**Hand-lever valve for compressed air, 5/2, G1/4**

**Who needs it**
- Builders of small machines and fixtures, whose operators run a double-acting cylinder out and back by hand.
- They want a valve that stays where it was put, with no electricity.

**What it must do**
- Five ports, two positions. Supply must never connect to exhaust, even part-way.
- Let go anywhere in its travel, the lever finishes in one of the two positions.
- A stray push of 5 N anywhere on the knob must not shift it.
- Hand force at mid-knob: 30 N at most, also after a long rest under pressure.
- Lever swing of at least 15°, so that the position shows at a glance.
- Flow of at least 600 standard l/min at 6 bar with 1 bar drop.

**Conditions**
- Air to 10 bar, -10 to 70 °C, dust and oil mist.
- 500,000 throws.
- A level push of 150 N on the end of the knob, against either stop, without damage.

**Fits and limits**
- Ports to ISO 228, taking fittings 20 mm across side by side.
- Lies flat on a plate, held by two M5 screws 56 mm apart.
- At most 165 mm long, 150 mm high and 35 mm thick, with the lever in either position.
- At most 700 g.
- The valve body must also serve our solenoid-piloted versions. Their end units push the valve with air, and take supply air at both ends of the body, 10.5 mm to one side of its long axis and 11 mm below it.

**Business**
- 4,000 a year.
- Factory cost of EUR 35 or less.
- We are a pneumatics maker with turning, milling, grinding, sheet-metal work, assembly and air testing. Regular suppliers do forging, casting, extrusion, plastics, rubber, stamping, springs, heat treatment, plating and standard parts.

The designer's answer:

## What the hand and the air ask

Three loads size the valve: 10 bar inside, 30 N from the hand in normal use, and 150 N when someone leans on the knob. The seals should drag about 16 N when greased and running, and 35 N after a long rest; both are estimates to be tested. The lever must overcome this drag and whatever holds the position.

## Choosing the layout

| Choice | Option | Sized at the brief's limits | Result |
|---|---|---|---|
| Valve element | Poppets | two 10 mm seats opened against 10 bar: 157 N, or 45 N at mid-knob | too heavy |
| | Rotary disc | pilot air can't push it | body not shared |
| | Lapped metal spool and sleeve | matched pairs | works against EUR 35 |
| | Spool with rubber seals | air forces balance | chosen |
| Ports | All in one row | outer ports 88 mm apart instead of 44; valve 195 mm long | over 165 mm |
| | Two above, three below | valve 151 mm long, lever out | chosen |
| Hand drive | Knob straight on the spool | 98 N | over 30 N |
| | Lever | 20 mm below the pivot, 70 mm up to mid-knob | chosen |

## Five chambers and six seals

Ports 22 mm apart leave room for 20 mm fittings. Working ports above and the others below put the chambers at 11 mm pitch. Each chamber is 5 mm wide, with edges sloped at 20° and blended where seals cross.

The spool moves 6 mm. At mid-stroke the middles of its four switching seals stand 0.1 mm inside the lands' edges. The blend there falls away by only about 0.01 mm, so all four still touch and close the crossover. At either end the open gap is about 0.8 mm wide round a 16 mm bore: 0.8 × 50 = 40 mm². The waist leaves 106 mm² and each port window about 50 mm², so the gap governs the flow.

The seals measure 16.4 mm over their lips in a 16 mm bore, a squeeze of 0.2 mm or 7%. That is below the usual 10 to 20%, to keep the drag low. Whether it seals stays open; if it leaks, the grooves must be shallower and the hand force worked out afresh. Grooves 2.45 mm deep and 1.6 mm wide hold the 1.5 mm seals against the air.

## Making the lever choose a side

Two grooves with a land between them would let the spool rest on the land. I use one ridge with 35° flanks and a rounded crest, on a hardened bush fixed to the spool. Two opposed balls press on it, so their side forces cancel; a single ball would push the spool sideways with up to 51 N.

- Spring rate: 70,000 × 1⁴ / (8 × 4.8³ × 5) = 15.8 N/mm.
- Spring force: 33 N at the stops, 51 N on the crest.
- Hold along the spool: 2 × 33 × tan 35° = 46 N, before friction.

The flanks drive the spool onto the covers, so the balls don't take the end load. Balls and springs sit in the front cover, which keeps the shared body free of them. A brass ring guides the balls and also centres the bracket.

## From knob to spool

The lever's lower end is a ball in the vertical hole of an M8 eye bolt, screwed into the spool. The ball rises 0.9 mm on its arc and slides in the eye.

The 20 mm arm gives 17.5° of swing. A 24 mm arm gives only 14.5°; a 16 mm arm gives 22°, and the stem would strike the bracket's neck.

With friction of 0.15, the spool needs 2 × 33 × tan 43.5° + 35 = 98 N after a rest. With mid-knob 58 mm above the pivot, the hand would have to give 98 × 20 / 58 = 34 N. The height limit leaves room for 70 mm, which asks 98 × 20 / 70 = 28 N; five folds take the bellows up to the knob. Running, the peak comes 0.4 mm into the stroke, at 38 N a spring: (2 × 38 × tan 43.5° + 16) × 20 / 70 = 25 N.

Leaning on the knob's end with 150 N puts 150 × 98.5 / 20 = 740 N on the spool. The detent adds its 46 N at the stops, so the covers take up to about 790 N. Bending in the lever's 5 mm neck is then about 270 MPa, against a yield of about 340 MPa for normalised C45; the neck's corner is drawn sharp and needs a radius.

## Flat, light and sealed

The body is 72 × 30 × 55 mm, and no housing is wider, so the valve lies flat. Its metal is about 83 cm³: 224 g in aluminium, but some 700 g in brass, the whole allowance. The outer chambers are 20 mm across, not 22, which leaves about 1.2 mm to the mounting counterbores instead of 0.4 mm.

A gallery carries supply air to both end faces for the solenoid versions; here the covers shut it on small O-rings. Bellows keep dirt off the pivot. The rooms at both ends of the spool breathe through sintered filters.

## How 4,000 a year are made

| Piece | Material | Process and what it asks |
|---|---|---|
| Body | aluminium 6061-T6 | sawn extrusion, turned, milled, honed, anodised; one outer section |
| Front cover | aluminium 6061-T6 | milled, anodised; one cross hole for both springs |
| Rear cover | aluminium A380 | die-cast, faced, drilled, painted; draft and even walls |
| Bracket | aluminium 6061-T6 | milled, cross-drilled, anodised; pin hole through both walls at once |
| Spool | stainless 303 | turned with all lands and grooves in one chucking; flats milled |
| Detent bush | stainless 420 | turned, hardened, ground; two equal diameters to grip |
| Ball holder | brass C360 | turned, cross-drilled, reamed; lead-ins for pressing |
| Detent springs | stainless 304 | coiled, ends closed |
| Detent screw | stainless 303 | turned, broached; thread relief |
| Lever | steel C45 | turned, cross-drilled, ball hardened, zinc plated |
| Knob | melamine-phenolic | moulded over its insert; parts at the widest line |
| Knob insert | brass C360 | turned, knurled; blind thread keeps resin out |
| Bellows | nitrile rubber | moulded round a core; folds must strip off it |

Casting forms the rear cover's pockets and screw wells, which would otherwise be milled from both sides; the cost aim decides that. Bought parts are the DIN 444 eye bolt, dowel pin, balls, spool seals, O-rings, filters and M4 screws.

## Putting it together

1. Stake the plug ball into the body's pilot drilling. Press the filters into rear cover and bracket.
2. Lay in the rear O-rings and screw on the rear cover. Lay in the front O-rings.
3. Press the ball holder into the front cover. Fit the upper spring and ball, the bush, then the lower ball, spring and screw.
4. Fit the seals on the spool. Bolt it to the bush, holding it by its flats, and slide it into the body.
5. Screw on the front cover, then the bracket, with the valve lying on its mounting side.
6. Lower the lever into the eye and push in the pin. Add the bellows, whose skirt keeps the pin in, and the knob.

## Check against the brief

| Target | Verdict |
|---|---|
| Five ports, two positions, closed crossover | met: 0.2 mm of squeeze against the edge's 0.01 mm fall at mid-stroke |
| Finishes in a position when let go | missed: friction can hold it within about 1.5 mm of mid-stroke |
| 5 N stray push | met: 25 N at the spool against 46 N |
| 30 N at mid-knob | missed after a rest, on the estimated seal drag: 28 N becomes about 31 N if the balls also rub in their holes with friction of 0.15, and the pivot's friction and the bellows' stiffness add to that; the snap drive has to stay within 30 N with all of these |
| Swing of 15° | met: 17.5° |
| 600 l/min | to be tested; the gap is 40 mm² |
| 10 bar | to be tested for the seals at the chamber edges; the body bears it, with about 3 MPa in the 4 mm wall beside the large chambers against a yield of about 240 MPa |
| -10 to 70 °C, dust and oil | to be tested, above all the lightly squeezed seals when cold |
| 500,000 throws | to be tested |
| 150 N on the knob | to be tested: the lever's neck holds, but the front cover's 1.5 mm floor has to be worked out for 790 N, and the ball may mark the eye |
| G1/4 ports, 20 mm fittings, flat back, M5 at 56 mm | met: ports 22 mm apart, no housing over 30 mm wide, 5.5 mm holes at 56 mm |
| 165 × 150 × 35 mm | met: 151 × 146 × 30 mm |
| 700 g | met: 596 g |
| Solenoid versions' air at both ends | met: gallery 10.5 mm aside and 11 mm below the axis |
| EUR 35 | not costed; served by rubber seals, the cast cover, the bought eye bolt and the shared body |

The push of any ridge fades to nothing at its crest, so a new ridge won't stop the lever from hanging there. Before release, a snap drive between lever and spool must replace the ridge, with a spring that passes its dead point before the spool moves; its hold, room, hand force and cost have to be worked out. The model still has the ridge and lacks the snap drive.

At the knob's widest place the force after a rest is 23 N. At mid-knob the seals alone ask 35 × 20 / 70 = 10 N, so the snap drive may add no more than 20 N there. The seal drag has still to be measured. The bought eye is not hardened and will wear before the lever's ball; a hardened one must replace it. The seals' life over the chamber edges at 10 bar also needs a cycle test.

design.py (build123d, millimetres) builds the pieces and their assembly, and ends with product, the parts list, where each made piece names the folder of its shop programs. Its other words: bodies: what moves as one, the first standing still; joins: how the copies of a body hold; joints: a tree, each at 0 in the pose drawn; holds_by: the pair that keeps a setting, or hand, or load; stops: copies that meet at the end of a range; loops: pins that close a linkage; followers: pushed along until they touch; springs: their two ends; order: each copy with the way it comes from, and how far; show: about six seconds of the product at work; stands: false if it is held, hung or bolted down; mounted: what a wall, door or bench holds; set: formed after fitting; along: threaded on before the wire is fixed; flexes: a piece that bends as the hinge; yearly: how many are made in a year; spec: the ratings, loads, sizes and flows of such a product; tolerances: datums, sizes and fits that matter, by piece.

FILE: design.py
"""Hand lever spool valve, 5/2, G1/4, with a two-position ball detent.

The housings are drawn about the spool's axis (X), the round pieces about their own Z.
"""

from math import asin, cos, degrees, radians, sin, sqrt, tan

from build123d import *


DRILL_POINT = 140  # of all blind holes

# Body
BODY_L, BODY_W, BODY_H, BODY_R = 72, 30, 55, 1.5
PORT_PITCH = 22
PORT_D, PORT_LEAD, PORT_DRILL = 13.157, 1.337, 11.8  # G1/4, ISO 228-1
SPOT_D, SPOT_DEPTH, PORT_SINK = 20, 1.5, 13.5
PORT_THREAD, PORT_DEPTH = 12, 14.2  # below the spot face
WINDOW_L, WINDOW_FLOOR = 11, 8.8  # slot from each port into its chamber
BORE, CHAMBER_W = 16, 5
CHAMBER_DS = (20, 22, 22, 22, 20)  # the outer two keep clear of the mounting holes
LEAD_IN, LEAD_ANGLE, LAND_R, MOUTH_R = 1, 20, 1.5, 0.5  # slope on every edge that a seal crosses, blended at both ends
COVER_RING, PILOT_RING, RING_CORD = 18.77, 2.57, 1.78  # O-rings ISO 3601 018 and 005
RECESS_D, RECESS_DEPTH = 22.4, 1.35
MOUNT_PITCH, MOUNT_Z, MOUNT_CBORE, MOUNT_DEPTH = 56, 13, 9.5, 9
MOUNT_D = 5.5  # for M5
PILOT_Z, PLUG_D, PLUG_HOLE = -10.5, 2, 1.9
PLUG_DEPTH, FEED_D = 2, 1.2  # the plug ball sits on the step down to the feed drilling
STAKE_D, STAKE_DEPTH, STAKE_MOUTH = 2.2, 0.3, 1.7  # the rim is staked over the ball
GALLERY_Y, GALLERY_Z, GALLERY_D, PILOT_RECESS_D = -10.5, -11, 3.2, 6.2  # the solenoid valves share this body; here the covers shut its pilot gallery

# M4 screws, ISO 4762
M4, M4_PITCH, M4_DRILL, M4_CLEAR = 4, 0.7, 3.3, 4.5
M4_HEAD_D, M4_HEAD_H, M4_KEY, M4_SOCKET = 7, 4, 3, 2.2
COVER_SCREW_L, BRACKET_SCREW_L = 12, 35
BODY_THREAD, BODY_DRILL = 9, 10.5
FRONT_SCREWS, BRACKET_SCREWS = (20, 45), (22.5, 22.5)
REAR_SCREWS = (17, 42)

# Front cover
FRONT_L, FRONT_W, FRONT_H, FRONT_R = 11, 29, 54, 2
FRONT_CBORE, FRONT_CBORE_DEPTH = 8, 4.5
POCKET_D, POCKET_DEPTH, FRONT_HOLE = 23, 9.5, 14  # for the ball holder, open toward the bracket
FRONT_THREAD, FRONT_DRILL = 8, 9.1
DETENT_HOLE, DETENT_PITCH, DETENT_THREAD = 7.2, 0.75, 8  # one hole from underneath takes both springs, and an M8 x 0.75 screw shuts it
DETENT_CBORE = 9.4  # the screw's head seats in it, and so sets the lower spring's length

# Rear cover
REAR_L, REAR_R, REAR_END_R, REAR_DRAFT = 17.5, 2, 4, 1
REAR_WALL, REAR_FLOOR, CORE_DRAFT, CORE_R = 2.5, 4.5, 2.5, 0.8
TAIL_ROOM_D, RIB_W, RIB_GAP, RIB_R = 18, 3, 10, 1.4
WELL_W, WELL_L, WELL_R, CORE_W, CORE_L = 8, 16.5, 0.5, 5, 12.5  # screw wells from behind, cores from the joint face
FILTER_D, FILTER_H, FILTER_SEAT, FILTER_DRILL, FILTER_DEPTH, VENT_D, VENT_DEPTH = 6, 2, 5.93, 5.8, 2.5, 3, 5.5  # in the bracket too

# Bracket
BRACKET_L, BRACKET_W, BRACKET_H = 29, BODY_W, 30  # no wider than the body, so that the valve lies flat
BOSS_D, BOSS_L = 23, 5
EYE_ROOM_D, EYE_ROOM_DEPTH = 20, 26
NECK_D, NECK_H, NECK_BORE, NECK_CHAMFER = 23, 9, 15, 0.5
BEAD_D, BEAD_H = 21.8, 1.5  # groove for the bellows
REGISTER_D, REGISTER_DEPTH = 23.1, 1.7  # centres the bracket on the ball holder
ARM, PIN_D, PIN_L, PIN_SEAT = 20, 4, 22, 4.03  # pivot above the spool's axis; a push fit, kept in by the bellows' skirt

# Spool
STROKE, SPOOL_D, WAIST_D, SPOOL_CHAMFER = 6, 15.9, 11, 0.4
GROOVE_D, GROOVE_W, GROOVE_LAND = 11, 1.6, 0.9  # deep and close, so that the air can't lift a seal
SEAL_ID, SEAL_H, SEAL_W, SEAL_FOOT, SEAL_LIP = 10, 2.7, 1.5, 1.9, 0.9  # free bore, and the section as fitted
OVERLAP = 0.1  # at mid-stroke all four switching seals stand on their lands, so the supply never reaches an exhaust
END_SEAL, TAIL_D, TAIL_L = 29.6, 8, 4
NOSE_D, NOSE_L, SOCKET_D, SOCKET_DEPTH = 13, 2.5, 10.5, 2  # the socket centres the detent bush
FLATS, FLAT_L, FLAT_R = 9, 7, 2  # for the spanner that holds it while the eye bolt is tightened
M8, M8_PITCH, M8_DRILL, SPOOL_THREAD, SPOOL_DRILL, SPOOL_CENTRE = 8, 1.25, 6.8, 12.5, 15, 8.4
EYE_D, EYE_T, EYE_HOLE, EYE_R, EYE_BOLT_L = 18, 9, 8, 4, 35  # DIN 444 M8 x 35

# Detent
HOLDER_D, HOLDER_L, HOLDER_BORE = 23.06, 11, 15  # pressed into the front cover, down to the pocket's floor
HOLDER_CHAMFER, HOLDER_LEAD = 0.3, 0.6  # across and along
BALL_D, BALL_HOLE = 6, 6.1
BUSH_D, SLEEVE_D, BUSH_BORE, BUSH_L, BUSH_CHAMFER, COLLAR_AT = 13.8, 10.47, 8.2, 17.6, 0.3, 13.1
RIDGE_ANGLE, RIDGE_R = 35, 1.5  # one ridge with no flat on top: its flanks press the spool onto either stop
DETENT_SCREW_L, DETENT_HEAD_D, DETENT_HEAD_H = 6, 9.2, 1.2  # length with the head
DETENT_RELIEF_D, DETENT_RELIEF_L, DETENT_PILOT = 7, 1.3, 3  # its socket takes the M4 screws' key, and is drilled deeper for the broach's chips
SPRING_D, SPRING_WIRE, SPRING_COILS, SPRING_FREE = 5.8, 1, 5, 12

# Lever and knob; heights are above the spool's axis
TIP_D, TIP_NECK_D, TIP_ANGLE, SHANK_D = 7.85, 5, 22, 8
GUIDE_D, PIVOT_HOLE, STEM_D, ROD_D = 14, 4.1, 11, 9
STUD_L, RELIEF_D, RELIEF_L = 14, 6.2, 2.5  # M8 stud for the knob
KNOB_Z, KNOB_L, KNOB_CREASE = 61.5, 57, 45
KNOB_D, KNOB_END_D, KNOB_CHAMFER, KNOB_R = 20, 14, 1.5, 1
INSERT_AT, INSERT_D, INSERT_L, KNOB_BORE, KNOB_DRAFT = 28, 11, 21, 9.1, 0.5
INSERT_THREAD, INSERT_DRILL, INSERT_WAIST = 16, 18, (10, 9, 3)  # waist: diameter, from, width

# Bellows; heights are above the bracket
SKIRT_D, SKIRT_H, THROAT_D, THROAT_Z = 26, 10, 21.2, 15
FOLDS, FOLD_D, FOLD_Z, FOLD_PITCH, FOLD_R, FOLD_ANGLE = 5, 24, 17.5, 6, 1.5, 28
COLLAR_D, ROOT_R = 10.6, 0.7
BELLOWS_WALL, LIP_H, STRETCH = 1.1, 2.5, 0.6  # moulded that much smaller than neck and rod

# Places that follow from the sizes
AXIS_Z = BODY_H / 2
FRONT_X = -BODY_L / 2 - FRONT_L
LEVER_X = FRONT_X - BRACKET_L / 2
DETENT_X = FRONT_X + FRONT_L / 2
BALL_AT = POCKET_DEPTH - FRONT_L / 2  # along the holder, from the pocket's floor
CHAMBERS = [k * PORT_PITCH / 2 for k in range(-2, 3)]  # ports 5, 4, 1, 2, 3
WORK_PORTS, LOWER_PORTS = CHAMBERS[1::2], CHAMBERS[::2]
LEAD_RISE = LEAD_IN * tan(radians(LEAD_ANGLE))
SEAL_REACH = CHAMBER_W / 2 + LEAD_IN + OVERLAP
SEAL_X = [PORT_PITCH / 2 - SEAL_REACH, PORT_PITCH / 2 + SEAL_REACH, END_SEAL]
SEALS = sorted(side * x for x in SEAL_X for side in (-1, 1))
SHOULDER = BODY_L / 2 - STROKE / 2  # shoulders and nose, from the spool's middle
SPOOL_NOSE = -SHOULDER - NOSE_L
WAISTS = [(SEALS[k] + GROOVE_W / 2 + GROOVE_LAND, SEALS[k + 1] - GROOVE_W / 2 - GROOVE_LAND) for k in (0, 2, 4)]
PLUG_SEAT = PLUG_DEPTH + (PLUG_HOLE - FEED_D) / 2 / tan(radians(DRILL_POINT / 2))
PLUG_SUNK = PLUG_SEAT - sqrt(PLUG_D**2 - FEED_D**2) / 2  # the ball's middle, below the face
BUSH_X = SPOOL_NOSE + SOCKET_DEPTH - STROKE / 2
RIDGE_AT = BUSH_X - DETENT_X + STROKE / 2
RIDGE_SLOPE, RIDGE_COS = tan(radians(RIDGE_ANGLE)), cos(radians(RIDGE_ANGLE))
RIDGE_APEX = BUSH_D / 2 - RIDGE_R + RIDGE_R / RIDGE_COS  # where the flanks would meet
BALL_Z = RIDGE_APEX - STROKE / 2 * RIDGE_SLOPE + BALL_D / 2 / RIDGE_COS
BALL_LIFT = (BUSH_D + BALL_D) / 2 - BALL_Z
SPRING_Z = BALL_Z + sqrt((BALL_D / 2) ** 2 - (SPRING_D / 2 - SPRING_WIRE) ** 2)
SPRING_END = FRONT_H / 2 - DETENT_SCREW_L
SPRING_L = SPRING_END - SPRING_Z
DETENT_DRILL = FRONT_H / 2 + SPRING_END - (DETENT_HOLE - SPRING_D) / 2 / tan(radians(DRILL_POINT / 2))  # the upper spring sits in the drill's point
DETENT_CHAMFER = (M8 - DETENT_RELIEF_D) / 2
SWING = degrees(asin(STROKE / ARM))
BELLOWS_H = KNOB_Z - BRACKET_H / 2
STEM_TOP, ROD_TOP = KNOB_Z - LIP_H, KNOB_Z + INSERT_AT
EYE_THREAD_AT = sqrt((EYE_D / 2 + EYE_R) ** 2 - (M8 / 2 + EYE_R) ** 2)  # where the fillet under the eye ends
# The bush's mouth has the form of that fillet, and bears on it from foot to mouth, (r, z)
SEAT_CENTRE = (M8 / 2 + EYE_R, BUSH_X - LEVER_X - EYE_THREAD_AT)
SEAT_FOOT = (BUSH_BORE / 2, SEAT_CENTRE[1] + sqrt(EYE_R**2 - (SEAT_CENTRE[0] - BUSH_BORE / 2) ** 2))
SEAT_MOUTH = (SEAT_CENTRE[0] - sqrt(EYE_R**2 - (BUSH_L - SEAT_CENTRE[1]) ** 2), BUSH_L)


def drilled(d, depth):
    """A blind hole with the drill's point, from z = 0 downward."""
    with BuildPart(mode=Mode.PRIVATE) as hole:
        with BuildSketch(Plane.XZ):
            Polygon((0, 0), (0, -depth - d / 2 / tan(radians(DRILL_POINT / 2))), (d / 2, -depth), (d / 2, 0), align=None)
        revolve(axis=Axis.Z)
    return hole.part


def tapped(d, thread, drill, depth):
    """A blind tapped hole, from z = 0 downward."""
    with BuildPart(mode=Mode.PRIVATE) as hole:
        add(drilled(drill, depth))
        Cylinder(d / 2, thread, align=(Align.CENTER, Align.CENTER, Align.MAX))
    return hole.part


def filter_seat():
    """A reamed seat for a breather disc, and the vent behind it, from z = 0 downward."""
    with BuildPart(mode=Mode.PRIVATE) as seat:
        add(drilled(FILTER_DRILL, FILTER_DEPTH))
        for d, depth in ((FILTER_SEAT, FILTER_H), (VENT_D, VENT_DEPTH)):
            Cylinder(d / 2, depth, align=(Align.CENTER, Align.CENTER, Align.MAX))
    return seat.part


def end_plane(x, way):
    """The plane across the spool's axis at x, facing along way; its own y is up."""
    return Plane((x, 0, 0), x_dir=(0, way, 0), z_dir=(way, 0, 0))


def body_blank():
    """The body before its plug ball is staked in."""
    with BuildPart() as body:
        with BuildSketch(Plane.YZ):
            RectangleRounded(BODY_W, BODY_H, BODY_R)
        extrude(amount=BODY_L / 2, both=True)
        # Bore with five chambers, and an O-ring recess at each end
        with BuildSketch(Plane.XY) as half:
            Rectangle(BODY_L, BORE / 2, align=(Align.CENTER, Align.MIN))
            for x, d in zip(CHAMBERS, CHAMBER_DS):
                with Locations((x, 0)):
                    Rectangle(CHAMBER_W, d / 2, align=(Align.CENTER, Align.MIN))
            with Locations([(x, BORE / 2) for x in CHAMBERS]):
                Trapezoid(CHAMBER_W + 2 * LEAD_IN, LEAD_RISE, LEAD_ANGLE, align=(Align.CENTER, Align.MIN))
            lands, mouths = half.vertices().group_by(Axis.Y)[1:3]
            fillet(lands.sort_by(Axis.X)[1:-1], LAND_R)
            fillet([v for v in half.vertices() if abs(v.Y - mouths[0].Y) < 1e-6], MOUTH_R)
        revolve(axis=Axis.X, mode=Mode.SUBTRACT)
        for way, screws in ((-1, FRONT_SCREWS), (1, REAR_SCREWS)):
            with Locations(end_plane(way * BODY_L / 2, way)):
                Hole(RECESS_D / 2, RECESS_DEPTH)
                with Locations((0, 0, -RECESS_DEPTH - LEAD_IN / 2)):
                    Cone(BORE / 2, BORE / 2 + LEAD_RISE, LEAD_IN, mode=Mode.SUBTRACT)
                with Locations((way * GALLERY_Y, GALLERY_Z)):
                    CounterBoreHole(GALLERY_D / 2, PILOT_RECESS_D / 2, RECESS_DEPTH)
                with GridLocations(*screws, 2, 2):
                    add(tapped(M4, BODY_THREAD, M4_DRILL, BODY_DRILL), mode=Mode.SUBTRACT)
        # Working ports on top; supply and exhausts underneath
        for way, ports in ((1, WORK_PORTS), (-1, LOWER_PORTS)):
            floor = Plane((0, 0, way * (BODY_H / 2 - SPOT_DEPTH)), x_dir=(1, 0, 0), z_dir=(0, 0, way))
            with Locations([floor * Pos(X=x) for x in ports]):
                Cylinder(SPOT_D / 2, SPOT_DEPTH, align=(Align.CENTER, Align.CENTER, Align.MIN), mode=Mode.SUBTRACT)
                CounterSinkHole(PORT_D / 2, PORT_SINK / 2, PORT_THREAD, 90)
                add(drilled(PORT_DRILL, PORT_DEPTH), mode=Mode.SUBTRACT)
            with BuildSketch(floor):
                with Locations([(x, 0) for x in ports]):
                    SlotOverall(WINDOW_L, CHAMBER_W, rotation=90)
            extrude(amount=WINDOW_FLOOR + SPOT_DEPTH - BODY_H / 2, mode=Mode.SUBTRACT)
        # Mounting holes, and the pilot drilling into the supply port
        with Locations(Plane.XZ.offset(BODY_W / 2)):
            with Locations((-MOUNT_PITCH / 2, MOUNT_Z), (MOUNT_PITCH / 2, MOUNT_Z)):
                CounterBoreHole(MOUNT_D / 2, MOUNT_CBORE / 2, MOUNT_DEPTH)
            with Locations((0, PILOT_Z)):
                add(drilled(PLUG_HOLE, PLUG_DEPTH), mode=Mode.SUBTRACT)
                Hole(FEED_D / 2, BODY_W / 2)
    return body.part


def make_body():
    mouth = Plane.XZ.offset(BODY_W / 2) * Pos(Y=PILOT_Z)
    with BuildPart() as body:
        add(body_blank())
        # The punch's mark, and the rim that it closes over the ball
        with Locations(mouth):
            Cylinder(PLUG_HOLE / 2, PLUG_SUNK, align=(Align.CENTER, Align.CENTER, Align.MAX))
            CounterBoreHole(STAKE_MOUTH / 2, STAKE_D / 2, STAKE_DEPTH, PLUG_SUNK)
            with Locations((0, 0, -PLUG_SUNK)):
                Sphere(PLUG_D / 2, mode=Mode.SUBTRACT)
    return body.part


def make_front_cover():
    """The face on the body is x = 0. It presses both O-rings, and stops the spool."""
    with BuildPart() as cover:
        with BuildSketch(Plane.YZ):
            RectangleRounded(FRONT_W, FRONT_H, FRONT_R)
        extrude(amount=-FRONT_L)
        with Locations(end_plane(-FRONT_L, -1)):
            CounterBoreHole(FRONT_HOLE / 2, POCKET_D / 2, POCKET_DEPTH)
            with GridLocations(*FRONT_SCREWS, 2, 2):
                CounterBoreHole(M4_CLEAR / 2, FRONT_CBORE / 2, FRONT_CBORE_DEPTH)
            with GridLocations(*BRACKET_SCREWS, 2, 2):
                add(tapped(M4, FRONT_THREAD, M4_DRILL, FRONT_DRILL), mode=Mode.SUBTRACT)
        with Locations(Pos(-FRONT_L / 2, 0, -FRONT_H / 2) * Rot(X=180)):
            add(tapped(M8, DETENT_THREAD, DETENT_HOLE, DETENT_DRILL), mode=Mode.SUBTRACT)
            Hole(DETENT_CBORE / 2, DETENT_HEAD_H)
    return cover.part


def rear_casting():
    """The rear cover before it is drilled. The face on the body is x = 0."""
    taper = 2 * REAR_L * tan(radians(REAR_DRAFT))
    with BuildPart() as casting:
        with BuildSketch(Plane.YZ):
            RectangleRounded(BODY_W, BODY_H, REAR_R)
        with BuildSketch(Plane.YZ.offset(REAR_L)):
            RectangleRounded(BODY_W - taper, BODY_H - taper, REAR_END_R)
        loft(ruled=True)
        # Room for the spool's tail, with two ribs that stop the spool
        with BuildSketch(Plane.YZ) as room:
            Circle(TAIL_ROOM_D / 2)
            with GridLocations(0, RIB_GAP + TAIL_ROOM_D, 1, 2):
                Rectangle(RIB_W, TAIL_ROOM_D, mode=Mode.SUBTRACT)
            fillet(room.vertices().filter_by_position(Axis.X, -RIB_W, RIB_W), RIB_R)
        extrude(amount=REAR_L - REAR_FLOOR, taper=CORE_DRAFT, mode=Mode.SUBTRACT)
        # Cores between the wells
        with BuildSketch(Plane.YZ):
            with GridLocations(0, BODY_H - 2 * REAR_WALL - CORE_L, 1, 2):
                SlotOverall(CORE_L, CORE_W, rotation=90)
        extrude(amount=REAR_L - REAR_WALL, taper=CORE_DRAFT, mode=Mode.SUBTRACT)
        fillet([e for x in (REAR_L - REAR_FLOOR, REAR_L - REAR_WALL) for e in casting.edges().filter_by_position(Axis.X, x - 0.01, x + 0.01)], CORE_R)
        # Screw wells, drawn out toward the middle to keep the walls even
        with BuildSketch(Plane.YZ.offset(REAR_FLOOR)):
            with GridLocations(REAR_SCREWS[0], REAR_SCREWS[1] + WELL_W - WELL_L, 2, 2):
                SlotOverall(WELL_L, WELL_W, rotation=90)
        extrude(amount=REAR_L, taper=-CORE_DRAFT, mode=Mode.SUBTRACT)
        fillet(casting.edges().filter_by_position(Axis.X, REAR_FLOOR - 0.01, REAR_FLOOR + 0.01), WELL_R)
    return casting.part


def make_rear_cover():
    with BuildPart() as cover:
        add(rear_casting())
        with Locations(end_plane(0, -1)):
            with GridLocations(*REAR_SCREWS, 2, 2):
                Hole(M4_CLEAR / 2)
        with Locations(end_plane(REAR_L - REAR_FLOOR, -1)):
            add(filter_seat(), mode=Mode.SUBTRACT)
    return cover.part


def make_bracket():
    """The origin is where the lever's axis meets the spool's."""
    with BuildPart() as bracket:
        Box(BRACKET_L, BRACKET_W, BRACKET_H)
        with BuildSketch(end_plane(-BRACKET_L / 2, -1)):
            Circle(BOSS_D / 2)
        extrude(amount=BOSS_L)
        # Neck with a groove for the bellows
        with BuildSketch(Plane.XY.offset(BRACKET_H / 2)):
            Circle(BEAD_D / 2)
        extrude(amount=BEAD_H)
        with BuildSketch(Plane.XY.offset(BRACKET_H / 2 + BEAD_H)):
            Circle(NECK_D / 2)
        extrude(amount=NECK_H - BEAD_H)
        chamfer(bracket.edges().sort_by(Axis.Z)[-1], NECK_CHAMFER)
        with Locations((0, 0, BRACKET_H / 2 + NECK_H)):
            Hole(NECK_BORE / 2, BRACKET_H / 2 + NECK_H)
        with Locations(Plane.XZ * Pos(Y=ARM)):
            Hole(PIN_SEAT / 2)
        # Room for the eye, register and screw holes, from the face on the cover
        with Locations(end_plane(BRACKET_L / 2, 1)):
            add(drilled(EYE_ROOM_D, EYE_ROOM_DEPTH), mode=Mode.SUBTRACT)
            Hole(REGISTER_D / 2, REGISTER_DEPTH)
            with GridLocations(*BRACKET_SCREWS, 2, 2):
                Hole(M4_CLEAR / 2)
        # The front room breathes through a filter in the floor
        with Locations((0, 0, -EYE_ROOM_D / 2)):
            add(filter_seat(), mode=Mode.SUBTRACT)
            Cylinder(FILTER_SEAT / 2, FILTER_H, align=(Align.CENTER, Align.CENTER, Align.MIN), mode=Mode.SUBTRACT)
    return bracket.part

def make_spool():
    with BuildPart() as spool:
        with BuildSketch(Plane.XZ) as half:
            for d, z0, z1 in ((NOSE_D, SPOOL_NOSE, -SHOULDER), (SPOOL_D, -SHOULDER, SHOULDER), (TAIL_D, SHOULDER, SHOULDER + TAIL_L)):
                with Locations((0, z0)):
                    Rectangle(d / 2, z1 - z0, align=(Align.MIN, Align.MIN))
            for z0, z1 in WAISTS:
                with Locations((WAIST_D / 2, z0)):
                    Rectangle(SPOOL_D, z1 - z0, align=(Align.MIN, Align.MIN), mode=Mode.SUBTRACT)
            chamfer(half.vertices().group_by(Axis.X)[-1], SPOOL_CHAMFER)
            with Locations([(GROOVE_D / 2, z) for z in SEALS]):
                Rectangle(SPOOL_D, GROOVE_W, align=(Align.MIN, Align.CENTER), mode=Mode.SUBTRACT)
        revolve(axis=Axis.Z)
        with Locations(Pos(Z=SPOOL_NOSE + SOCKET_DEPTH) * Rot(X=180)):
            Cylinder(SOCKET_D / 2, SOCKET_DEPTH, align=(Align.CENTER, Align.CENTER, Align.MIN), mode=Mode.SUBTRACT)
            add(tapped(M8, SPOOL_THREAD, M8_DRILL, SPOOL_DRILL), mode=Mode.SUBTRACT)
            CounterSinkHole(M8_DRILL / 2, SPOOL_CENTRE / 2, SPOOL_THREAD, 90)
        with BuildSketch(Plane.YZ):
            with GridLocations(FLATS + 2 * FLAT_R, 0, 2, 1):
                SlotCenterToCenter(FLAT_L, 2 * FLAT_R, rotation=90)
        extrude(amount=WAIST_D / 2, both=True, mode=Mode.SUBTRACT)
    return spool.part

def make_ball_holder():
    """The end on the pocket's floor is z = 0."""
    with BuildPart() as holder:
        Cylinder(HOLDER_D / 2, HOLDER_L, align=(Align.CENTER, Align.CENTER, Align.MIN))
        chamfer(holder.edges().filter_by(GeomType.CIRCLE), HOLDER_LEAD, HOLDER_CHAMFER, reference=holder.faces().filter_by(GeomType.CYLINDER)[0])
        Hole(HOLDER_BORE / 2)
        with Locations(Plane.YZ * Pos(Y=BALL_AT)):
            Hole(BALL_HOLE / 2)
    return holder.part


def bush_outline():
    """(r, z) along the outside, from the end in the spool; the fourth point is the ridge."""
    top, sleeve = BUSH_D / 2, SLEEVE_D / 2
    foot = (RIDGE_APEX - sleeve) / RIDGE_SLOPE
    return [(sleeve - BUSH_CHAMFER, 0), (sleeve, BUSH_CHAMFER), (sleeve, RIDGE_AT - foot), (RIDGE_APEX, RIDGE_AT), (sleeve, RIDGE_AT + foot),
            (sleeve, COLLAR_AT), (top, COLLAR_AT + top - sleeve), (top, BUSH_L - BUSH_CHAMFER), (top - BUSH_CHAMFER, BUSH_L)]


def make_detent_bush():
    with BuildPart() as bush:
        with BuildSketch(Plane.XZ) as half:
            with BuildLine():
                Polyline(SEAT_FOOT, (BUSH_BORE / 2, 0), *bush_outline(), SEAT_MOUTH)
                RadiusArc(SEAT_FOOT, SEAT_MOUTH, EYE_R)
            make_face()
            fillet(half.vertices().sort_by(Axis.X)[-1], RIDGE_R)
        revolve(axis=Axis.Z)
    return bush.part


def make_detent_spring():
    with BuildPart() as spring:
        with BuildSketch():
            Circle(SPRING_D / 2)
            Circle(SPRING_D / 2 - SPRING_WIRE, mode=Mode.SUBTRACT)
        extrude(amount=SPRING_L)
    return spring.part


def make_detent_screw():
    """The origin is the middle of its top."""
    with BuildPart() as screw:
        for d, z0, z1 in ((DETENT_HEAD_D, 0, DETENT_HEAD_H), (DETENT_RELIEF_D, 0, DETENT_SCREW_L), (M8, DETENT_HEAD_H + DETENT_RELIEF_L, DETENT_SCREW_L)):
            with Locations((0, 0, -z0)):
                Cylinder(d / 2, z1 - z0, align=(Align.CENTER, Align.CENTER, Align.MAX))
        chamfer(screw.edges().sort_by(Axis.Z)[0], DETENT_CHAMFER)
        add(drilled(M4_KEY, DETENT_PILOT), mode=Mode.SUBTRACT)
        with BuildSketch():
            RegularPolygon(M4_KEY / 2, 6, major_radius=False)
        extrude(amount=-M4_SOCKET, mode=Mode.SUBTRACT)
    return screw.part


# Corners of the lever's outline, (r, z)
TIP_END = (TIP_D / 2 * cos(radians(TIP_ANGLE)), TIP_D / 2 * sin(radians(TIP_ANGLE)))
TIP_NECK = (TIP_NECK_D / 2, TIP_END[1] + (TIP_END[0] - TIP_NECK_D / 2) / tan(radians(TIP_ANGLE)))
GUIDE_FOOT = (SHANK_D / 2, ARM - sqrt(GUIDE_D**2 - SHANK_D**2) / 2)
GUIDE_TOP = (STEM_D / 2, ARM + sqrt(GUIDE_D**2 - STEM_D**2) / 2)
STUD_CHAMFER = (M8 - RELIEF_D) / 2


def make_lever():
    """The origin is the middle of the ball that stands in the eye."""
    top = ROD_TOP + STUD_L
    with BuildPart() as lever:
        with BuildSketch(Plane.XZ):
            with BuildLine():
                ThreePointArc((0, -TIP_D / 2), (TIP_D / 2, 0), TIP_END)
                Polyline(TIP_END, TIP_NECK, GUIDE_FOOT)
                ThreePointArc(GUIDE_FOOT, (GUIDE_D / 2, ARM), GUIDE_TOP)
                Polyline(GUIDE_TOP, (STEM_D / 2, STEM_TOP), (ROD_D / 2, STEM_TOP), (ROD_D / 2, ROD_TOP), (RELIEF_D / 2, ROD_TOP),
                         (RELIEF_D / 2, ROD_TOP + RELIEF_L), (M8 / 2, ROD_TOP + RELIEF_L), (M8 / 2, top - STUD_CHAMFER),
                         (RELIEF_D / 2, top), (0, top), (0, -TIP_D / 2))
            make_face()
        revolve(axis=Axis.Z)
        with Locations(Plane.XZ * Pos(Y=ARM)):
            Hole(PIVOT_HOLE / 2)
    return lever.part


def insert_outside():
    d, z, w = INSERT_WAIST
    with BuildPart(mode=Mode.PRIVATE) as outside:
        with BuildSketch(Plane.XZ):
            Rectangle(INSERT_D / 2, INSERT_L, align=(Align.MIN, Align.MIN))
            with Locations((d / 2, z)):
                Rectangle(INSERT_D, w, align=(Align.MIN, Align.MIN), mode=Mode.SUBTRACT)
        revolve(axis=Axis.Z)
    return outside.part


def make_knob_insert():
    """Knurled on both sides of its waist."""
    with BuildPart() as insert:
        add(insert_outside())
        with Locations(Rot(X=180)):
            add(tapped(M8, INSERT_THREAD, M8_DRILL, INSERT_DRILL), mode=Mode.SUBTRACT)
    return insert.part


def make_knob():
    end = KNOB_END_D / 2
    with BuildPart() as knob:
        with BuildSketch(Plane.XZ) as half:
            Polygon((0, 0), (end - KNOB_CHAMFER, 0), (end, KNOB_CHAMFER), (KNOB_D / 2, KNOB_CREASE), (end, KNOB_L), (0, KNOB_L), align=None)
            fillet(half.vertices().group_by(Axis.Y)[-1].sort_by(Axis.X)[-1], KNOB_R)
        revolve(axis=Axis.Z)
        with BuildSketch(Plane.XY.offset(INSERT_AT)):
            Circle(KNOB_BORE / 2)
        extrude(amount=-INSERT_AT, taper=-KNOB_DRAFT, mode=Mode.SUBTRACT)
        with Locations((0, 0, INSERT_AT)):
            add(insert_outside(), mode=Mode.SUBTRACT)
    return knob.part


def bellows_solid(wall=0):
    """The bellows' outer form, or with a wall the room inside it."""
    slope, sine, cosine = tan(radians(FOLD_ANGLE)), sin(radians(FOLD_ANGLE)), cos(radians(FOLD_ANGLE))
    crest = FOLD_D / 2 - FOLD_R + (FOLD_R - wall) / sine  # where the flanks of a fold would meet
    root = crest - FOLD_PITCH / 2 / slope
    levels = [FOLD_Z + k * FOLD_PITCH for k in range(FOLDS)]
    foot = (FOLD_D / 2 - FOLD_R + (FOLD_R - wall) * sine, FOLD_Z - (FOLD_R - wall) * cosine)
    nose = (foot[0], 2 * FOLD_Z - foot[1])
    zigzag = [p for z in levels for p in ((crest, z), (root, z + FOLD_PITCH / 2))][1:-1]
    skirt = (NECK_D - STRETCH if wall else SKIRT_D) / 2
    if wall:
        lip, bead = (ROD_D - STRETCH) / 2, (BEAD_D - STRETCH) / 2
        top = [(crest - (BELLOWS_H - LIP_H - levels[-1]) / slope, BELLOWS_H - LIP_H), (lip, BELLOWS_H - LIP_H), (lip, BELLOWS_H)]
        start = [(0, 0), (bead, 0), (bead, BEAD_H), (skirt, BEAD_H), (skirt, NECK_H + 0.2)]
    else:
        top = [(COLLAR_D / 2, levels[-1] + (crest - COLLAR_D / 2) * slope), (COLLAR_D / 2, BELLOWS_H)]
        start = [(0, 0), (skirt, 0), (skirt, SKIRT_H)]
    with BuildPart(mode=Mode.PRIVATE) as form:
        with BuildSketch(Plane.XZ) as half:
            with BuildLine():
                Polyline(start)
                throat = TangentArc(foot, (THROAT_D / 2 - wall, THROAT_Z), tangent=(-cosine, -sine))
                TangentArc(throat @ 1, start[-1], tangent=throat % 1)
                ThreePointArc(foot, (FOLD_D / 2 - wall, FOLD_Z), nose)
                Polyline(nose, *zigzag, *top, (0, BELLOWS_H), (0, 0))
            make_face()
            fillet([v for v in half.vertices() if abs(v.X - crest) < 1e-6], FOLD_R - wall)
            fillet([v for v in half.vertices() if abs(v.X - root) < 1e-6], ROOT_R + wall)
        revolve(axis=Axis.Z)
    return form.part


def make_bellows():
    with BuildPart() as bellows:
        add(bellows_solid())
        add(bellows_solid(BELLOWS_WALL), mode=Mode.SUBTRACT)
    return bellows.part


def make_screw(length):
    """ISO 4762 M4; the origin is under the head."""
    with BuildPart() as screw:
        Cylinder(M4_HEAD_D / 2, M4_HEAD_H, align=(Align.CENTER, Align.CENTER, Align.MIN))
        fillet(screw.edges().sort_by(Axis.Z)[-1], 0.4)
        Cylinder(M4 / 2, length, align=(Align.CENTER, Align.CENTER, Align.MAX))
        chamfer(screw.edges().sort_by(Axis.Z)[0], 0.45)
        with BuildSketch(Plane.XY.offset(M4_HEAD_H)):
            RegularPolygon(M4_KEY / 2, 6, major_radius=False, rotation=30)
        extrude(amount=-M4_SOCKET, mode=Mode.SUBTRACT)
    return screw.part


def make_eye_bolt():
    """The origin is the middle of the eye."""
    with BuildPart() as bolt:
        Sphere(EYE_D / 2, rotation=(0, 90, 0))
        with BuildSketch(Plane.YZ):
            Circle(M8 / 2)
        extrude(amount=EYE_BOLT_L)
        fillet(bolt.edges().filter_by_position(Axis.X, M8 / 2, EYE_D / 2), EYE_R)
        chamfer(bolt.edges().sort_by(Axis.X)[-1], 0.6)
        Box(3 * EYE_BOLT_L, 2 * EYE_D, EYE_T, mode=Mode.INTERSECT)
        Hole(EYE_HOLE / 2)
    return bolt.part


def make_pivot_pin():
    with BuildPart() as pin:
        Cylinder(PIN_D / 2, PIN_L, align=(Align.CENTER, Align.CENTER, Align.MIN))
        chamfer(pin.edges().filter_by(GeomType.CIRCLE), 0.4)
    return pin.part


def make_filter():
    with BuildPart() as disc:
        Cylinder(FILTER_D / 2, FILTER_H, align=(Align.CENTER, Align.CENTER, Align.MIN))
    return disc.part


def make_spool_seal():
    """A flat-sided foot that fills the groove, and a narrow round lip; drawn stretched onto the spool."""
    with BuildPart() as seal:
        with BuildSketch(Plane.XZ):
            with Locations((GROOVE_D / 2, 0)):
                RectangleRounded(SEAL_FOOT, SEAL_W, 0.2, align=(Align.MIN, Align.CENTER))
                SlotOverall(SEAL_H, SEAL_LIP, align=(Align.MIN, Align.CENTER))
        revolve(axis=Axis.Z)
    return seal.part


def make_o_ring(bore, cord):
    with BuildPart() as ring:
        Torus((bore + cord) / 2, cord / 2)
    return ring.part


def make_ball(d):
    with BuildPart() as ball:
        Sphere(d / 2)
    return ball.part


def at(x, y=0, z=0):
    """A point, with its height counted from the spool's axis."""
    return (x, y, AXIS_Z + z)


def screw_places(x, way, pattern):
    return [Pos(Z=AXIS_Z) * end_plane(x, way).location * place for place in GridLocations(*pattern, 2, 2).local_locations]


if __name__ == "__main__":
    rearward, forward = (0, 90, 0), (0, -90, 0)
    cover_screw, bracket_screw = make_screw(COVER_SCREW_L), make_screw(BRACKET_SCREW_L)
    seal, cover_ring, pilot_ring = make_spool_seal(), make_o_ring(COVER_RING, RING_CORD), make_o_ring(PILOT_RING, RING_CORD)
    ball, spring, disc = make_ball(BALL_D), make_detent_spring(), make_filter()
    ring_x = (BODY_L - RECESS_DEPTH) / 2
    assembly = Compound(children=[
        Location(at(0)) * make_body(),  # Body-1
        Location(at(-BODY_L / 2)) * make_front_cover(),  # Front cover-1
        Location(at(BODY_L / 2)) * make_rear_cover(),  # Rear cover-1
        Location(at(LEVER_X)) * make_bracket(),  # Bracket-1
        Location(at(-STROKE / 2), rearward) * make_spool(),  # Spool-1
        *[Location(at(x - STROKE / 2), rearward) * seal for x in SEALS],  # Spool seal
        Location(at(BUSH_X), forward) * make_detent_bush(),  # Detent bush-1
        Location(at(LEVER_X)) * make_eye_bolt(),  # Eye bolt-1
        Location(at(DETENT_X + BALL_AT), forward) * make_ball_holder(),  # Ball holder-1
        *[Location(at(DETENT_X, 0, way * BALL_Z)) * ball for way in (1, -1)],  # Detent ball
        *[Location(at(DETENT_X, 0, way * SPRING_Z), (90 - 90 * way, 0, 0)) * spring for way in (1, -1)],  # Detent spring
        Location(at(DETENT_X, 0, -FRONT_H / 2), (180, 0, 0)) * make_detent_screw(),  # Detent screw-1
        Location(at(LEVER_X)) * make_lever(),  # Lever-1
        Location(at(LEVER_X, PIN_L / 2, ARM), (90, 0, 0)) * make_pivot_pin(),  # Pivot pin-1
        Location(at(LEVER_X, 0, BRACKET_H / 2)) * make_bellows(),  # Bellows-1
        Location(at(LEVER_X, 0, KNOB_Z)) * make_knob(),  # Knob-1
        Location(at(LEVER_X, 0, ROD_TOP)) * make_knob_insert(),  # Knob insert-1
        *[Location(at(way * ring_x), rearward) * cover_ring for way in (-1, 1)],  # Cover O-ring
        *[Location(at(way * ring_x, GALLERY_Y, GALLERY_Z), rearward) * pilot_ring for way in (-1, 1)],  # Pilot O-ring
        Location(at(0, PLUG_SUNK - BODY_W / 2, PILOT_Z)) * make_ball(PLUG_D),  # Plug ball-1
        Location(at(BODY_L / 2 + REAR_L - REAR_FLOOR), rearward) * disc,  # Breather filter-1
        Location(at(LEVER_X, 0, -EYE_ROOM_D / 2 - FILTER_H)) * disc,  # Breather filter-2
        *[place * cover_screw for place in screw_places(FRONT_X + FRONT_CBORE_DEPTH, -1, FRONT_SCREWS)],  # Cover screw
        *[place * cover_screw for place in screw_places(BODY_L / 2 + REAR_FLOOR, 1, REAR_SCREWS)],  # Cover screw
        *[place * bracket_screw for place in screw_places(FRONT_X - BRACKET_L, -1, BRACKET_SCREWS)],  # Bracket screw
    ])


def copies(name, first, last):
    return [f"{name}-{k}" for k in range(first, last + 1)]


def flow(inlet, outlet, open_at):
    """Air from one port to another, which is open at one end of the stroke and shut at the other."""
    mouth = lambda x: at(x, 0, (BODY_H / 2 - 4) * (1 if x in WORK_PORTS else -1))
    return {"of": "air", "bar": 10, "in": mouth(inlet), "out": mouth(outlet), "bore": 6.7,
            "open": {"throw": open_at}, "shut": {"throw": SWING - open_at}}


EXHAUST_5, WORK_4, SUPPLY_1, WORK_2, EXHAUST_3 = CHAMBERS
SPOOL_LANDS = [z - 1 for z in SEALS] + [SEALS[k] + 1 for k in (0, 2, 4, 5)]  # a place on each land
FRONT, REAR, UP, DOWN, NEAR = (-1, 0, 0), (1, 0, 0), (0, 0, 1), (0, 0, -1), (0, -1, 0)

product = {
    "name": "Pneumatic hand lever spool valve, 5/2, G1/4",
    "yearly": 4000,
    "pieces": {
        "Body": {"folder": "body", "material": "aluminium 6061-T6", "finish": "grey anodised aluminium", "set": True},
        "Front cover": {"folder": "front_cover", "material": "aluminium 6061-T6", "finish": "grey anodised aluminium"},
        "Rear cover": {"folder": "rear_cover", "material": "aluminium A380", "finish": "#c4c6c9 paint"},
        "Bracket": {"folder": "bracket", "material": "aluminium 6061-T6", "finish": "grey anodised aluminium"},
        "Spool": {"folder": "spool", "material": "stainless steel 303", "finish": "stainless steel"},
        "Detent bush": {"folder": "detent_bush", "material": "stainless steel 420", "finish": "stainless steel"},
        "Ball holder": {"folder": "ball_holder", "material": "brass C360", "finish": "brass"},
        "Detent spring": {"folder": "detent_spring", "material": "stainless steel 304", "finish": "stainless steel"},
        "Detent screw": {"folder": "detent_screw", "material": "stainless steel 303", "finish": "stainless steel",
                         "threads": [{"male": True, "d": M8, "pitch": DETENT_PITCH, "from": [0, 0, -DETENT_HEAD_H - DETENT_RELIEF_L], "to": [0, 0, -DETENT_SCREW_L]}]},
        "Lever": {"folder": "lever", "material": "steel C45", "finish": "zinc steel",
                  "threads": [{"male": True, "d": M8, "pitch": M8_PITCH, "from": [0, 0, ROD_TOP + RELIEF_L], "to": [0, 0, ROD_TOP + STUD_L]}]},
        "Knob": {"folder": "knob", "material": "melamine", "finish": "#aeb0b3 plastic"},
        "Knob insert": {"folder": "knob_insert", "material": "brass C360", "finish": "brass",
                        "threads": [{"male": False, "d": M8, "pitch": M8_PITCH, "from": [0, 0, 0], "to": [0, 0, INSERT_THREAD]}]},
        "Bellows": {"folder": "bellows", "material": "rubber NBR", "finish": "#3c3d3f rubber"},
        "Eye bolt": {"bought": "stainless A2 eye bolt DIN 444 B M8x35, fitted with thread lock", "material": "stainless steel 304", "finish": "stainless steel", "grams": 21,
                     "threads": [{"male": True, "d": M8, "pitch": M8_PITCH, "from": [EYE_THREAD_AT, 0, 0], "to": [EYE_BOLT_L, 0, 0]}]},
        "Pivot pin": {"bought": f"hardened stainless dowel pin ISO 8734 C1 {PIN_D}x{PIN_L}", "material": "stainless steel 420", "finish": "stainless steel", "grams": 2.1},
        "Detent ball": {"bought": f"BALL {BALL_D}", "material": "stainless steel 420"},
        "Plug ball": {"bought": f"BALL {PLUG_D}", "material": "stainless steel 420"},
        "Spool seal": {"bought": f"pneumatic compact profile seal {BORE} x {GROOVE_D} x {SEAL_W}, free bore {SEAL_ID}, NBR 80 Shore A", "material": "rubber NBR", "finish": "black rubber", "grams": 0.2},
        "Cover O-ring": {"bought": f"ORING {COVER_RING}x{RING_CORD}", "material": "rubber NBR"},
        "Pilot O-ring": {"bought": f"ORING {PILOT_RING}x{RING_CORD}", "material": "rubber NBR"},
        "Breather filter": {"bought": f"porous sintered bronze breather disc {FILTER_D} x {FILTER_H}", "material": "sintered bronze", "finish": "bronze", "grams": 0.3},
        # All screws, and the knob on its stud, go in with medium thread lock
        "Cover screw": {"bought": f"ISO4762 M4x{COVER_SCREW_L}", "material": "stainless steel 304", "finish": "stainless steel"},
        "Bracket screw": {"bought": f"ISO4762 M4x{BRACKET_SCREW_L}", "material": "stainless steel 304", "finish": "stainless steel"},
    },
    "bodies": {
        "housing": ["Body-1"],
        "lever": ["Lever-1", "Knob-1", "Knob insert-1"],
        "spool": ["Spool-1", "Detent bush-1", "Eye bolt-1", *copies("Spool seal", 1, 6)],
        "upper ball": ["Detent ball-1"],
        "lower ball": ["Detent ball-2"],
    },
    "joins": [
        ["Plug ball-1", "Body-1", "stake"],
        ["Breather filter-1", "Rear cover-1", "press"],
        ["Breather filter-2", "Bracket-1", "press"],
        ["Ball holder-1", "Front cover-1", "press"],
        ["Knob-1", "Knob insert-1", "overmould"],
        ["Bellows-1", "Bracket-1", "snap"],
    ],

    "joints": [
        # The lever turns on the pivot pin, and the bellows, which grips both neck and lever, flexes with it
        {"name": "throw", "type": "hinge", "on": "housing", "moves": "lever", "at": at(LEVER_X, 0, ARM), "axis": NEAR, "range": [0, SWING],
         "holds_by": ["Detent ball-1", "Detent bush-1"], "flexes": "Bellows-1"},
        {"name": "shift", "type": "slide", "on": "housing", "moves": "spool", "at": at(0), "axis": REAR, "range": [0, STROKE]},
        {"name": "upper detent", "type": "slide", "on": "housing", "moves": "upper ball", "at": at(DETENT_X, 0, BALL_Z), "axis": UP, "range": [0, BALL_LIFT]},
        {"name": "lower detent", "type": "slide", "on": "housing", "moves": "lower ball", "at": at(DETENT_X, 0, -BALL_Z), "axis": DOWN, "range": [0, BALL_LIFT]},
    ],
    "loops": [{"type": "slot", "between": ["spool", "lever"], "at": at(LEVER_X), "axis": NEAR, "along": UP}],
    "stops": [
        {"joint": "shift", "at": 0, "between": ["Spool-1", "Front cover-1"]},
        {"joint": "shift", "at": STROKE, "between": ["Spool-1", "Rear cover-1"]},
    ],
    "followers": [
        {"joint": "upper detent", "between": ["Detent ball-1", "Detent bush-1"], "toward": -1},
        {"joint": "lower detent", "between": ["Detent ball-2", "Detent bush-1"], "toward": -1},
    ],
    "springs": [
        {"copy": f"Detent spring-{k}", "from": ["housing", at(DETENT_X, 0, way * SPRING_END)], "to": [body, at(DETENT_X, 0, way * SPRING_Z)]}
        for k, way, body in ((1, 1, "upper ball"), (2, -1, "lower ball"))
    ],

    "order": [
        {"put": ["Body-1"]},
        {"put": ["Plug ball-1"], "from": NEAR, "travel": 10},
        {"put": ["Cover O-ring-2", "Pilot O-ring-2"], "from": REAR, "travel": 10},
        {"group": "rear", "steps": [{"put": ["Rear cover-1"]}, {"put": ["Breather filter-1"], "from": FRONT, "travel": 25}]},
        {"put": ["@rear"], "from": REAR, "travel": 20},
        {"put": copies("Cover screw", 5, 8), "from": REAR, "travel": 35},
        {"put": ["Cover O-ring-1", "Pilot O-ring-1"], "from": FRONT, "travel": 15},
        # The holder is pressed home in a jig that lines its holes up. Balls and springs go in slack and greased;
        # the bush's thin end slips under the first ball, and the screw, done up to 2 Nm on its head, loads the second
        {"group": "detent", "steps": [
            {"put": ["Front cover-1"]},
            {"put": ["Ball holder-1"], "from": FRONT, "travel": 15},
            {"put": ["Detent spring-1"], "from": DOWN, "travel": 55},
            {"put": ["Detent ball-1"], "from": DOWN, "travel": 45},
            {"put": ["Detent bush-1"], "from": FRONT, "travel": 20},
            *[{"put": [piece], "from": DOWN, "travel": 25} for piece in ("Detent ball-2", "Detent spring-2", "Detent screw-1")]]},
        # The eye bolt is tightened to 5 Nm against the spool's flats; seals and eye are greased, and the spool goes into the body
        {"group": "spool set", "steps": [
            {"put": ["Spool-1"]},
            *[{"put": [f"Spool seal-{k}"], "from": FRONT, "travel": 40} for k in (3, 2, 1)],
            *[{"put": [f"Spool seal-{k}"], "from": REAR, "travel": 40} for k in (4, 5, 6)],
            {"put": ["@detent"], "from": FRONT, "travel": 20},
            {"put": ["Eye bolt-1"], "from": FRONT, "travel": 40}]},
        {"put": ["@spool set"], "from": FRONT, "travel": 85},
        # Cover and bracket are screwed tight with the valve lying on its mounting side
        {"put": copies("Cover screw", 1, 4), "from": FRONT, "travel": 25},
        {"group": "front", "steps": [{"put": ["Bracket-1"]}, {"put": ["Breather filter-2"], "from": UP, "travel": 40}]},
        {"put": ["@front"], "from": FRONT, "travel": 35},
        {"put": copies("Bracket screw", 1, 4), "from": FRONT, "travel": 45},
        {"put": ["Lever-1"], "from": UP, "travel": 35},
        {"put": ["Pivot pin-1"], "from": NEAR, "travel": 30},
        {"put": ["Bellows-1"], "from": UP, "travel": 97},
        # The knob is moulded over its insert, and the two are screwed on as one
        {"group": "handle", "steps": [{"put": ["Knob insert-1"]}, {"put": ["Knob-1"], "from": UP, "travel": 55}]},
        {"put": ["@handle"], "from": UP, "travel": 50},
    ],
    "show": [
        {"move": {"throw": SWING}, "seconds": 1}, {"move": {"throw": SWING}, "seconds": 0.6},
        {"move": {"throw": 0}, "seconds": 1}, {"move": {"throw": 0}, "seconds": 0.6},
        {"move": {"throw": SWING}, "seconds": 0.8}, {"move": {"throw": SWING}, "seconds": 0.6},
        {"move": {"throw": 0}, "seconds": 0.8},
    ],
    "stands": False,
    "mounted": ["Body-1"],  # flat on its broad side, by two M5 screws
    # Sizes hold after anodising
    "tolerances": {
        "Body": {"general": "ISO 2768-mK", "datums": [[-BODY_L / 2, 0, MOUNT_Z], [PORT_PITCH / 4, 0, BORE / 2], [0, -BODY_W / 2, 0]],
                 "features": [*[{"at": [k * PORT_PITCH / 4, 0, BORE / 2], "size": "H7", "ra": 0.4} for k in range(-5, 6, 2)],
                              {"at": [BODY_L / 2, 0, MOUNT_Z], "place": 0.1},
                              {"at": [PLUG_HOLE / 2, PLUG_DEPTH - 0.1 - BODY_W / 2, PILOT_Z], "size": [-0.02, 0.04]},
                              *[{"at": [x - CHAMBER_W / 2, CHAMBER_DS[0] / 2 - 0.5, 0], "place": 0.1} for x in CHAMBERS]]},
        "Spool": {"general": "ISO 2768-mK", "datums": [[FRONT_HOLE / 2, 0, -SHOULDER], [SPOOL_D / 2, 0, 1 - SHOULDER]],
                  "features": [*[{"at": [SPOOL_D / 2, 0, z], "size": "h8", "ra": 0.8} for z in SPOOL_LANDS],
                               *[{"at": [GROOVE_D / 2, 0, z], "size": "h9", "ra": 0.8} for z in SEALS],
                               *[{"at": [FRONT_HOLE / 2, 0, z], "place": 0.05} for z in (*[z + GROOVE_W / 2 for z in SEALS], SHOULDER)],
                               {"at": [SOCKET_D / 2, 0, SPOOL_NOSE + 1], "size": "H8"}, {"at": [SOCKET_D / 2 - 0.5, 0, SPOOL_NOSE + SOCKET_DEPTH], "place": 0.05}]},
        "Detent bush": {"general": "ISO 2768-fH", "features": [{"at": [SLEEVE_D / 2, 0, 1], "size": "h7", "ra": 0.4}]},
        "Ball holder": {"general": "ISO 2768-mK", "datums": [[HOLDER_BORE / 2 + 1, 0, 0], [0, HOLDER_D / 2, BALL_AT]],
                        "features": [{"at": [0, HOLDER_D / 2, BALL_AT], "size": "h7"}, {"at": [HOLDER_BORE / 2 + 1, 0, HOLDER_L], "place": 0.05},
                                     {"at": [HOLDER_BORE / 2 + 1, BALL_HOLE / 2, BALL_AT], "size": "H8", "position": 0.1}]},
        "Front cover": {"general": "ISO 2768-mK", "datums": [[-FRONT_L, 0, SPRING_END], [-1 - POCKET_DEPTH / 2, POCKET_D / 2, 0]],
                        "features": [{"at": [-1 - POCKET_DEPTH / 2, POCKET_D / 2, 0], "size": "H7"},
                                     *[{"at": [x, FRONT_HOLE / 2 + 1, 0], "place": 0.05} for x in (POCKET_DEPTH - FRONT_L, 0)]]},
        "Bracket": {"general": "ISO 2768-mK", "datums": [[BRACKET_L / 2, 0, REGISTER_D / 2 + 1], [BRACKET_L / 2 - 1, REGISTER_D / 2, 0]],
                    "features": [{"at": [BRACKET_L / 2 - 1, REGISTER_D / 2, 0], "size": "JS9"}, {"at": [BRACKET_L / 2 - REGISTER_DEPTH, EYE_ROOM_D / 2 + 1, 0], "place": 0.05},
                                 *[{"at": [PIN_SEAT / 2, side * (NECK_BORE / 2 + 1), ARM], "size": "JS8"} for side in (-1, 1)]]},
    },
    "spec": {
        "size": [134.5, 30, 146],
        "grams": 596,
        "celsius": [-10, 70],
        "mates": [["Body-1", "G1/4"], ["Body-1", f"holes {MOUNT_PITCH}"]],
        # 35 N breaks the seals away after a long rest at 10 bar; greased and running, they drag about 16 N
        "work": [{"drive": "throw", "by": "hand", "out": "shift", "travel": STROKE, "newtons": 35}],
        "loads": [{"in": "Body-1", "bar": 10}, {"joint": "throw", "newtons": 150}],
        "flows": [flow(SUPPLY_1, WORK_4, 0), flow(WORK_2, EXHAUST_3, 0), flow(SUPPLY_1, WORK_2, SWING), flow(WORK_4, EXHAUST_5, SWING)],
    },
}
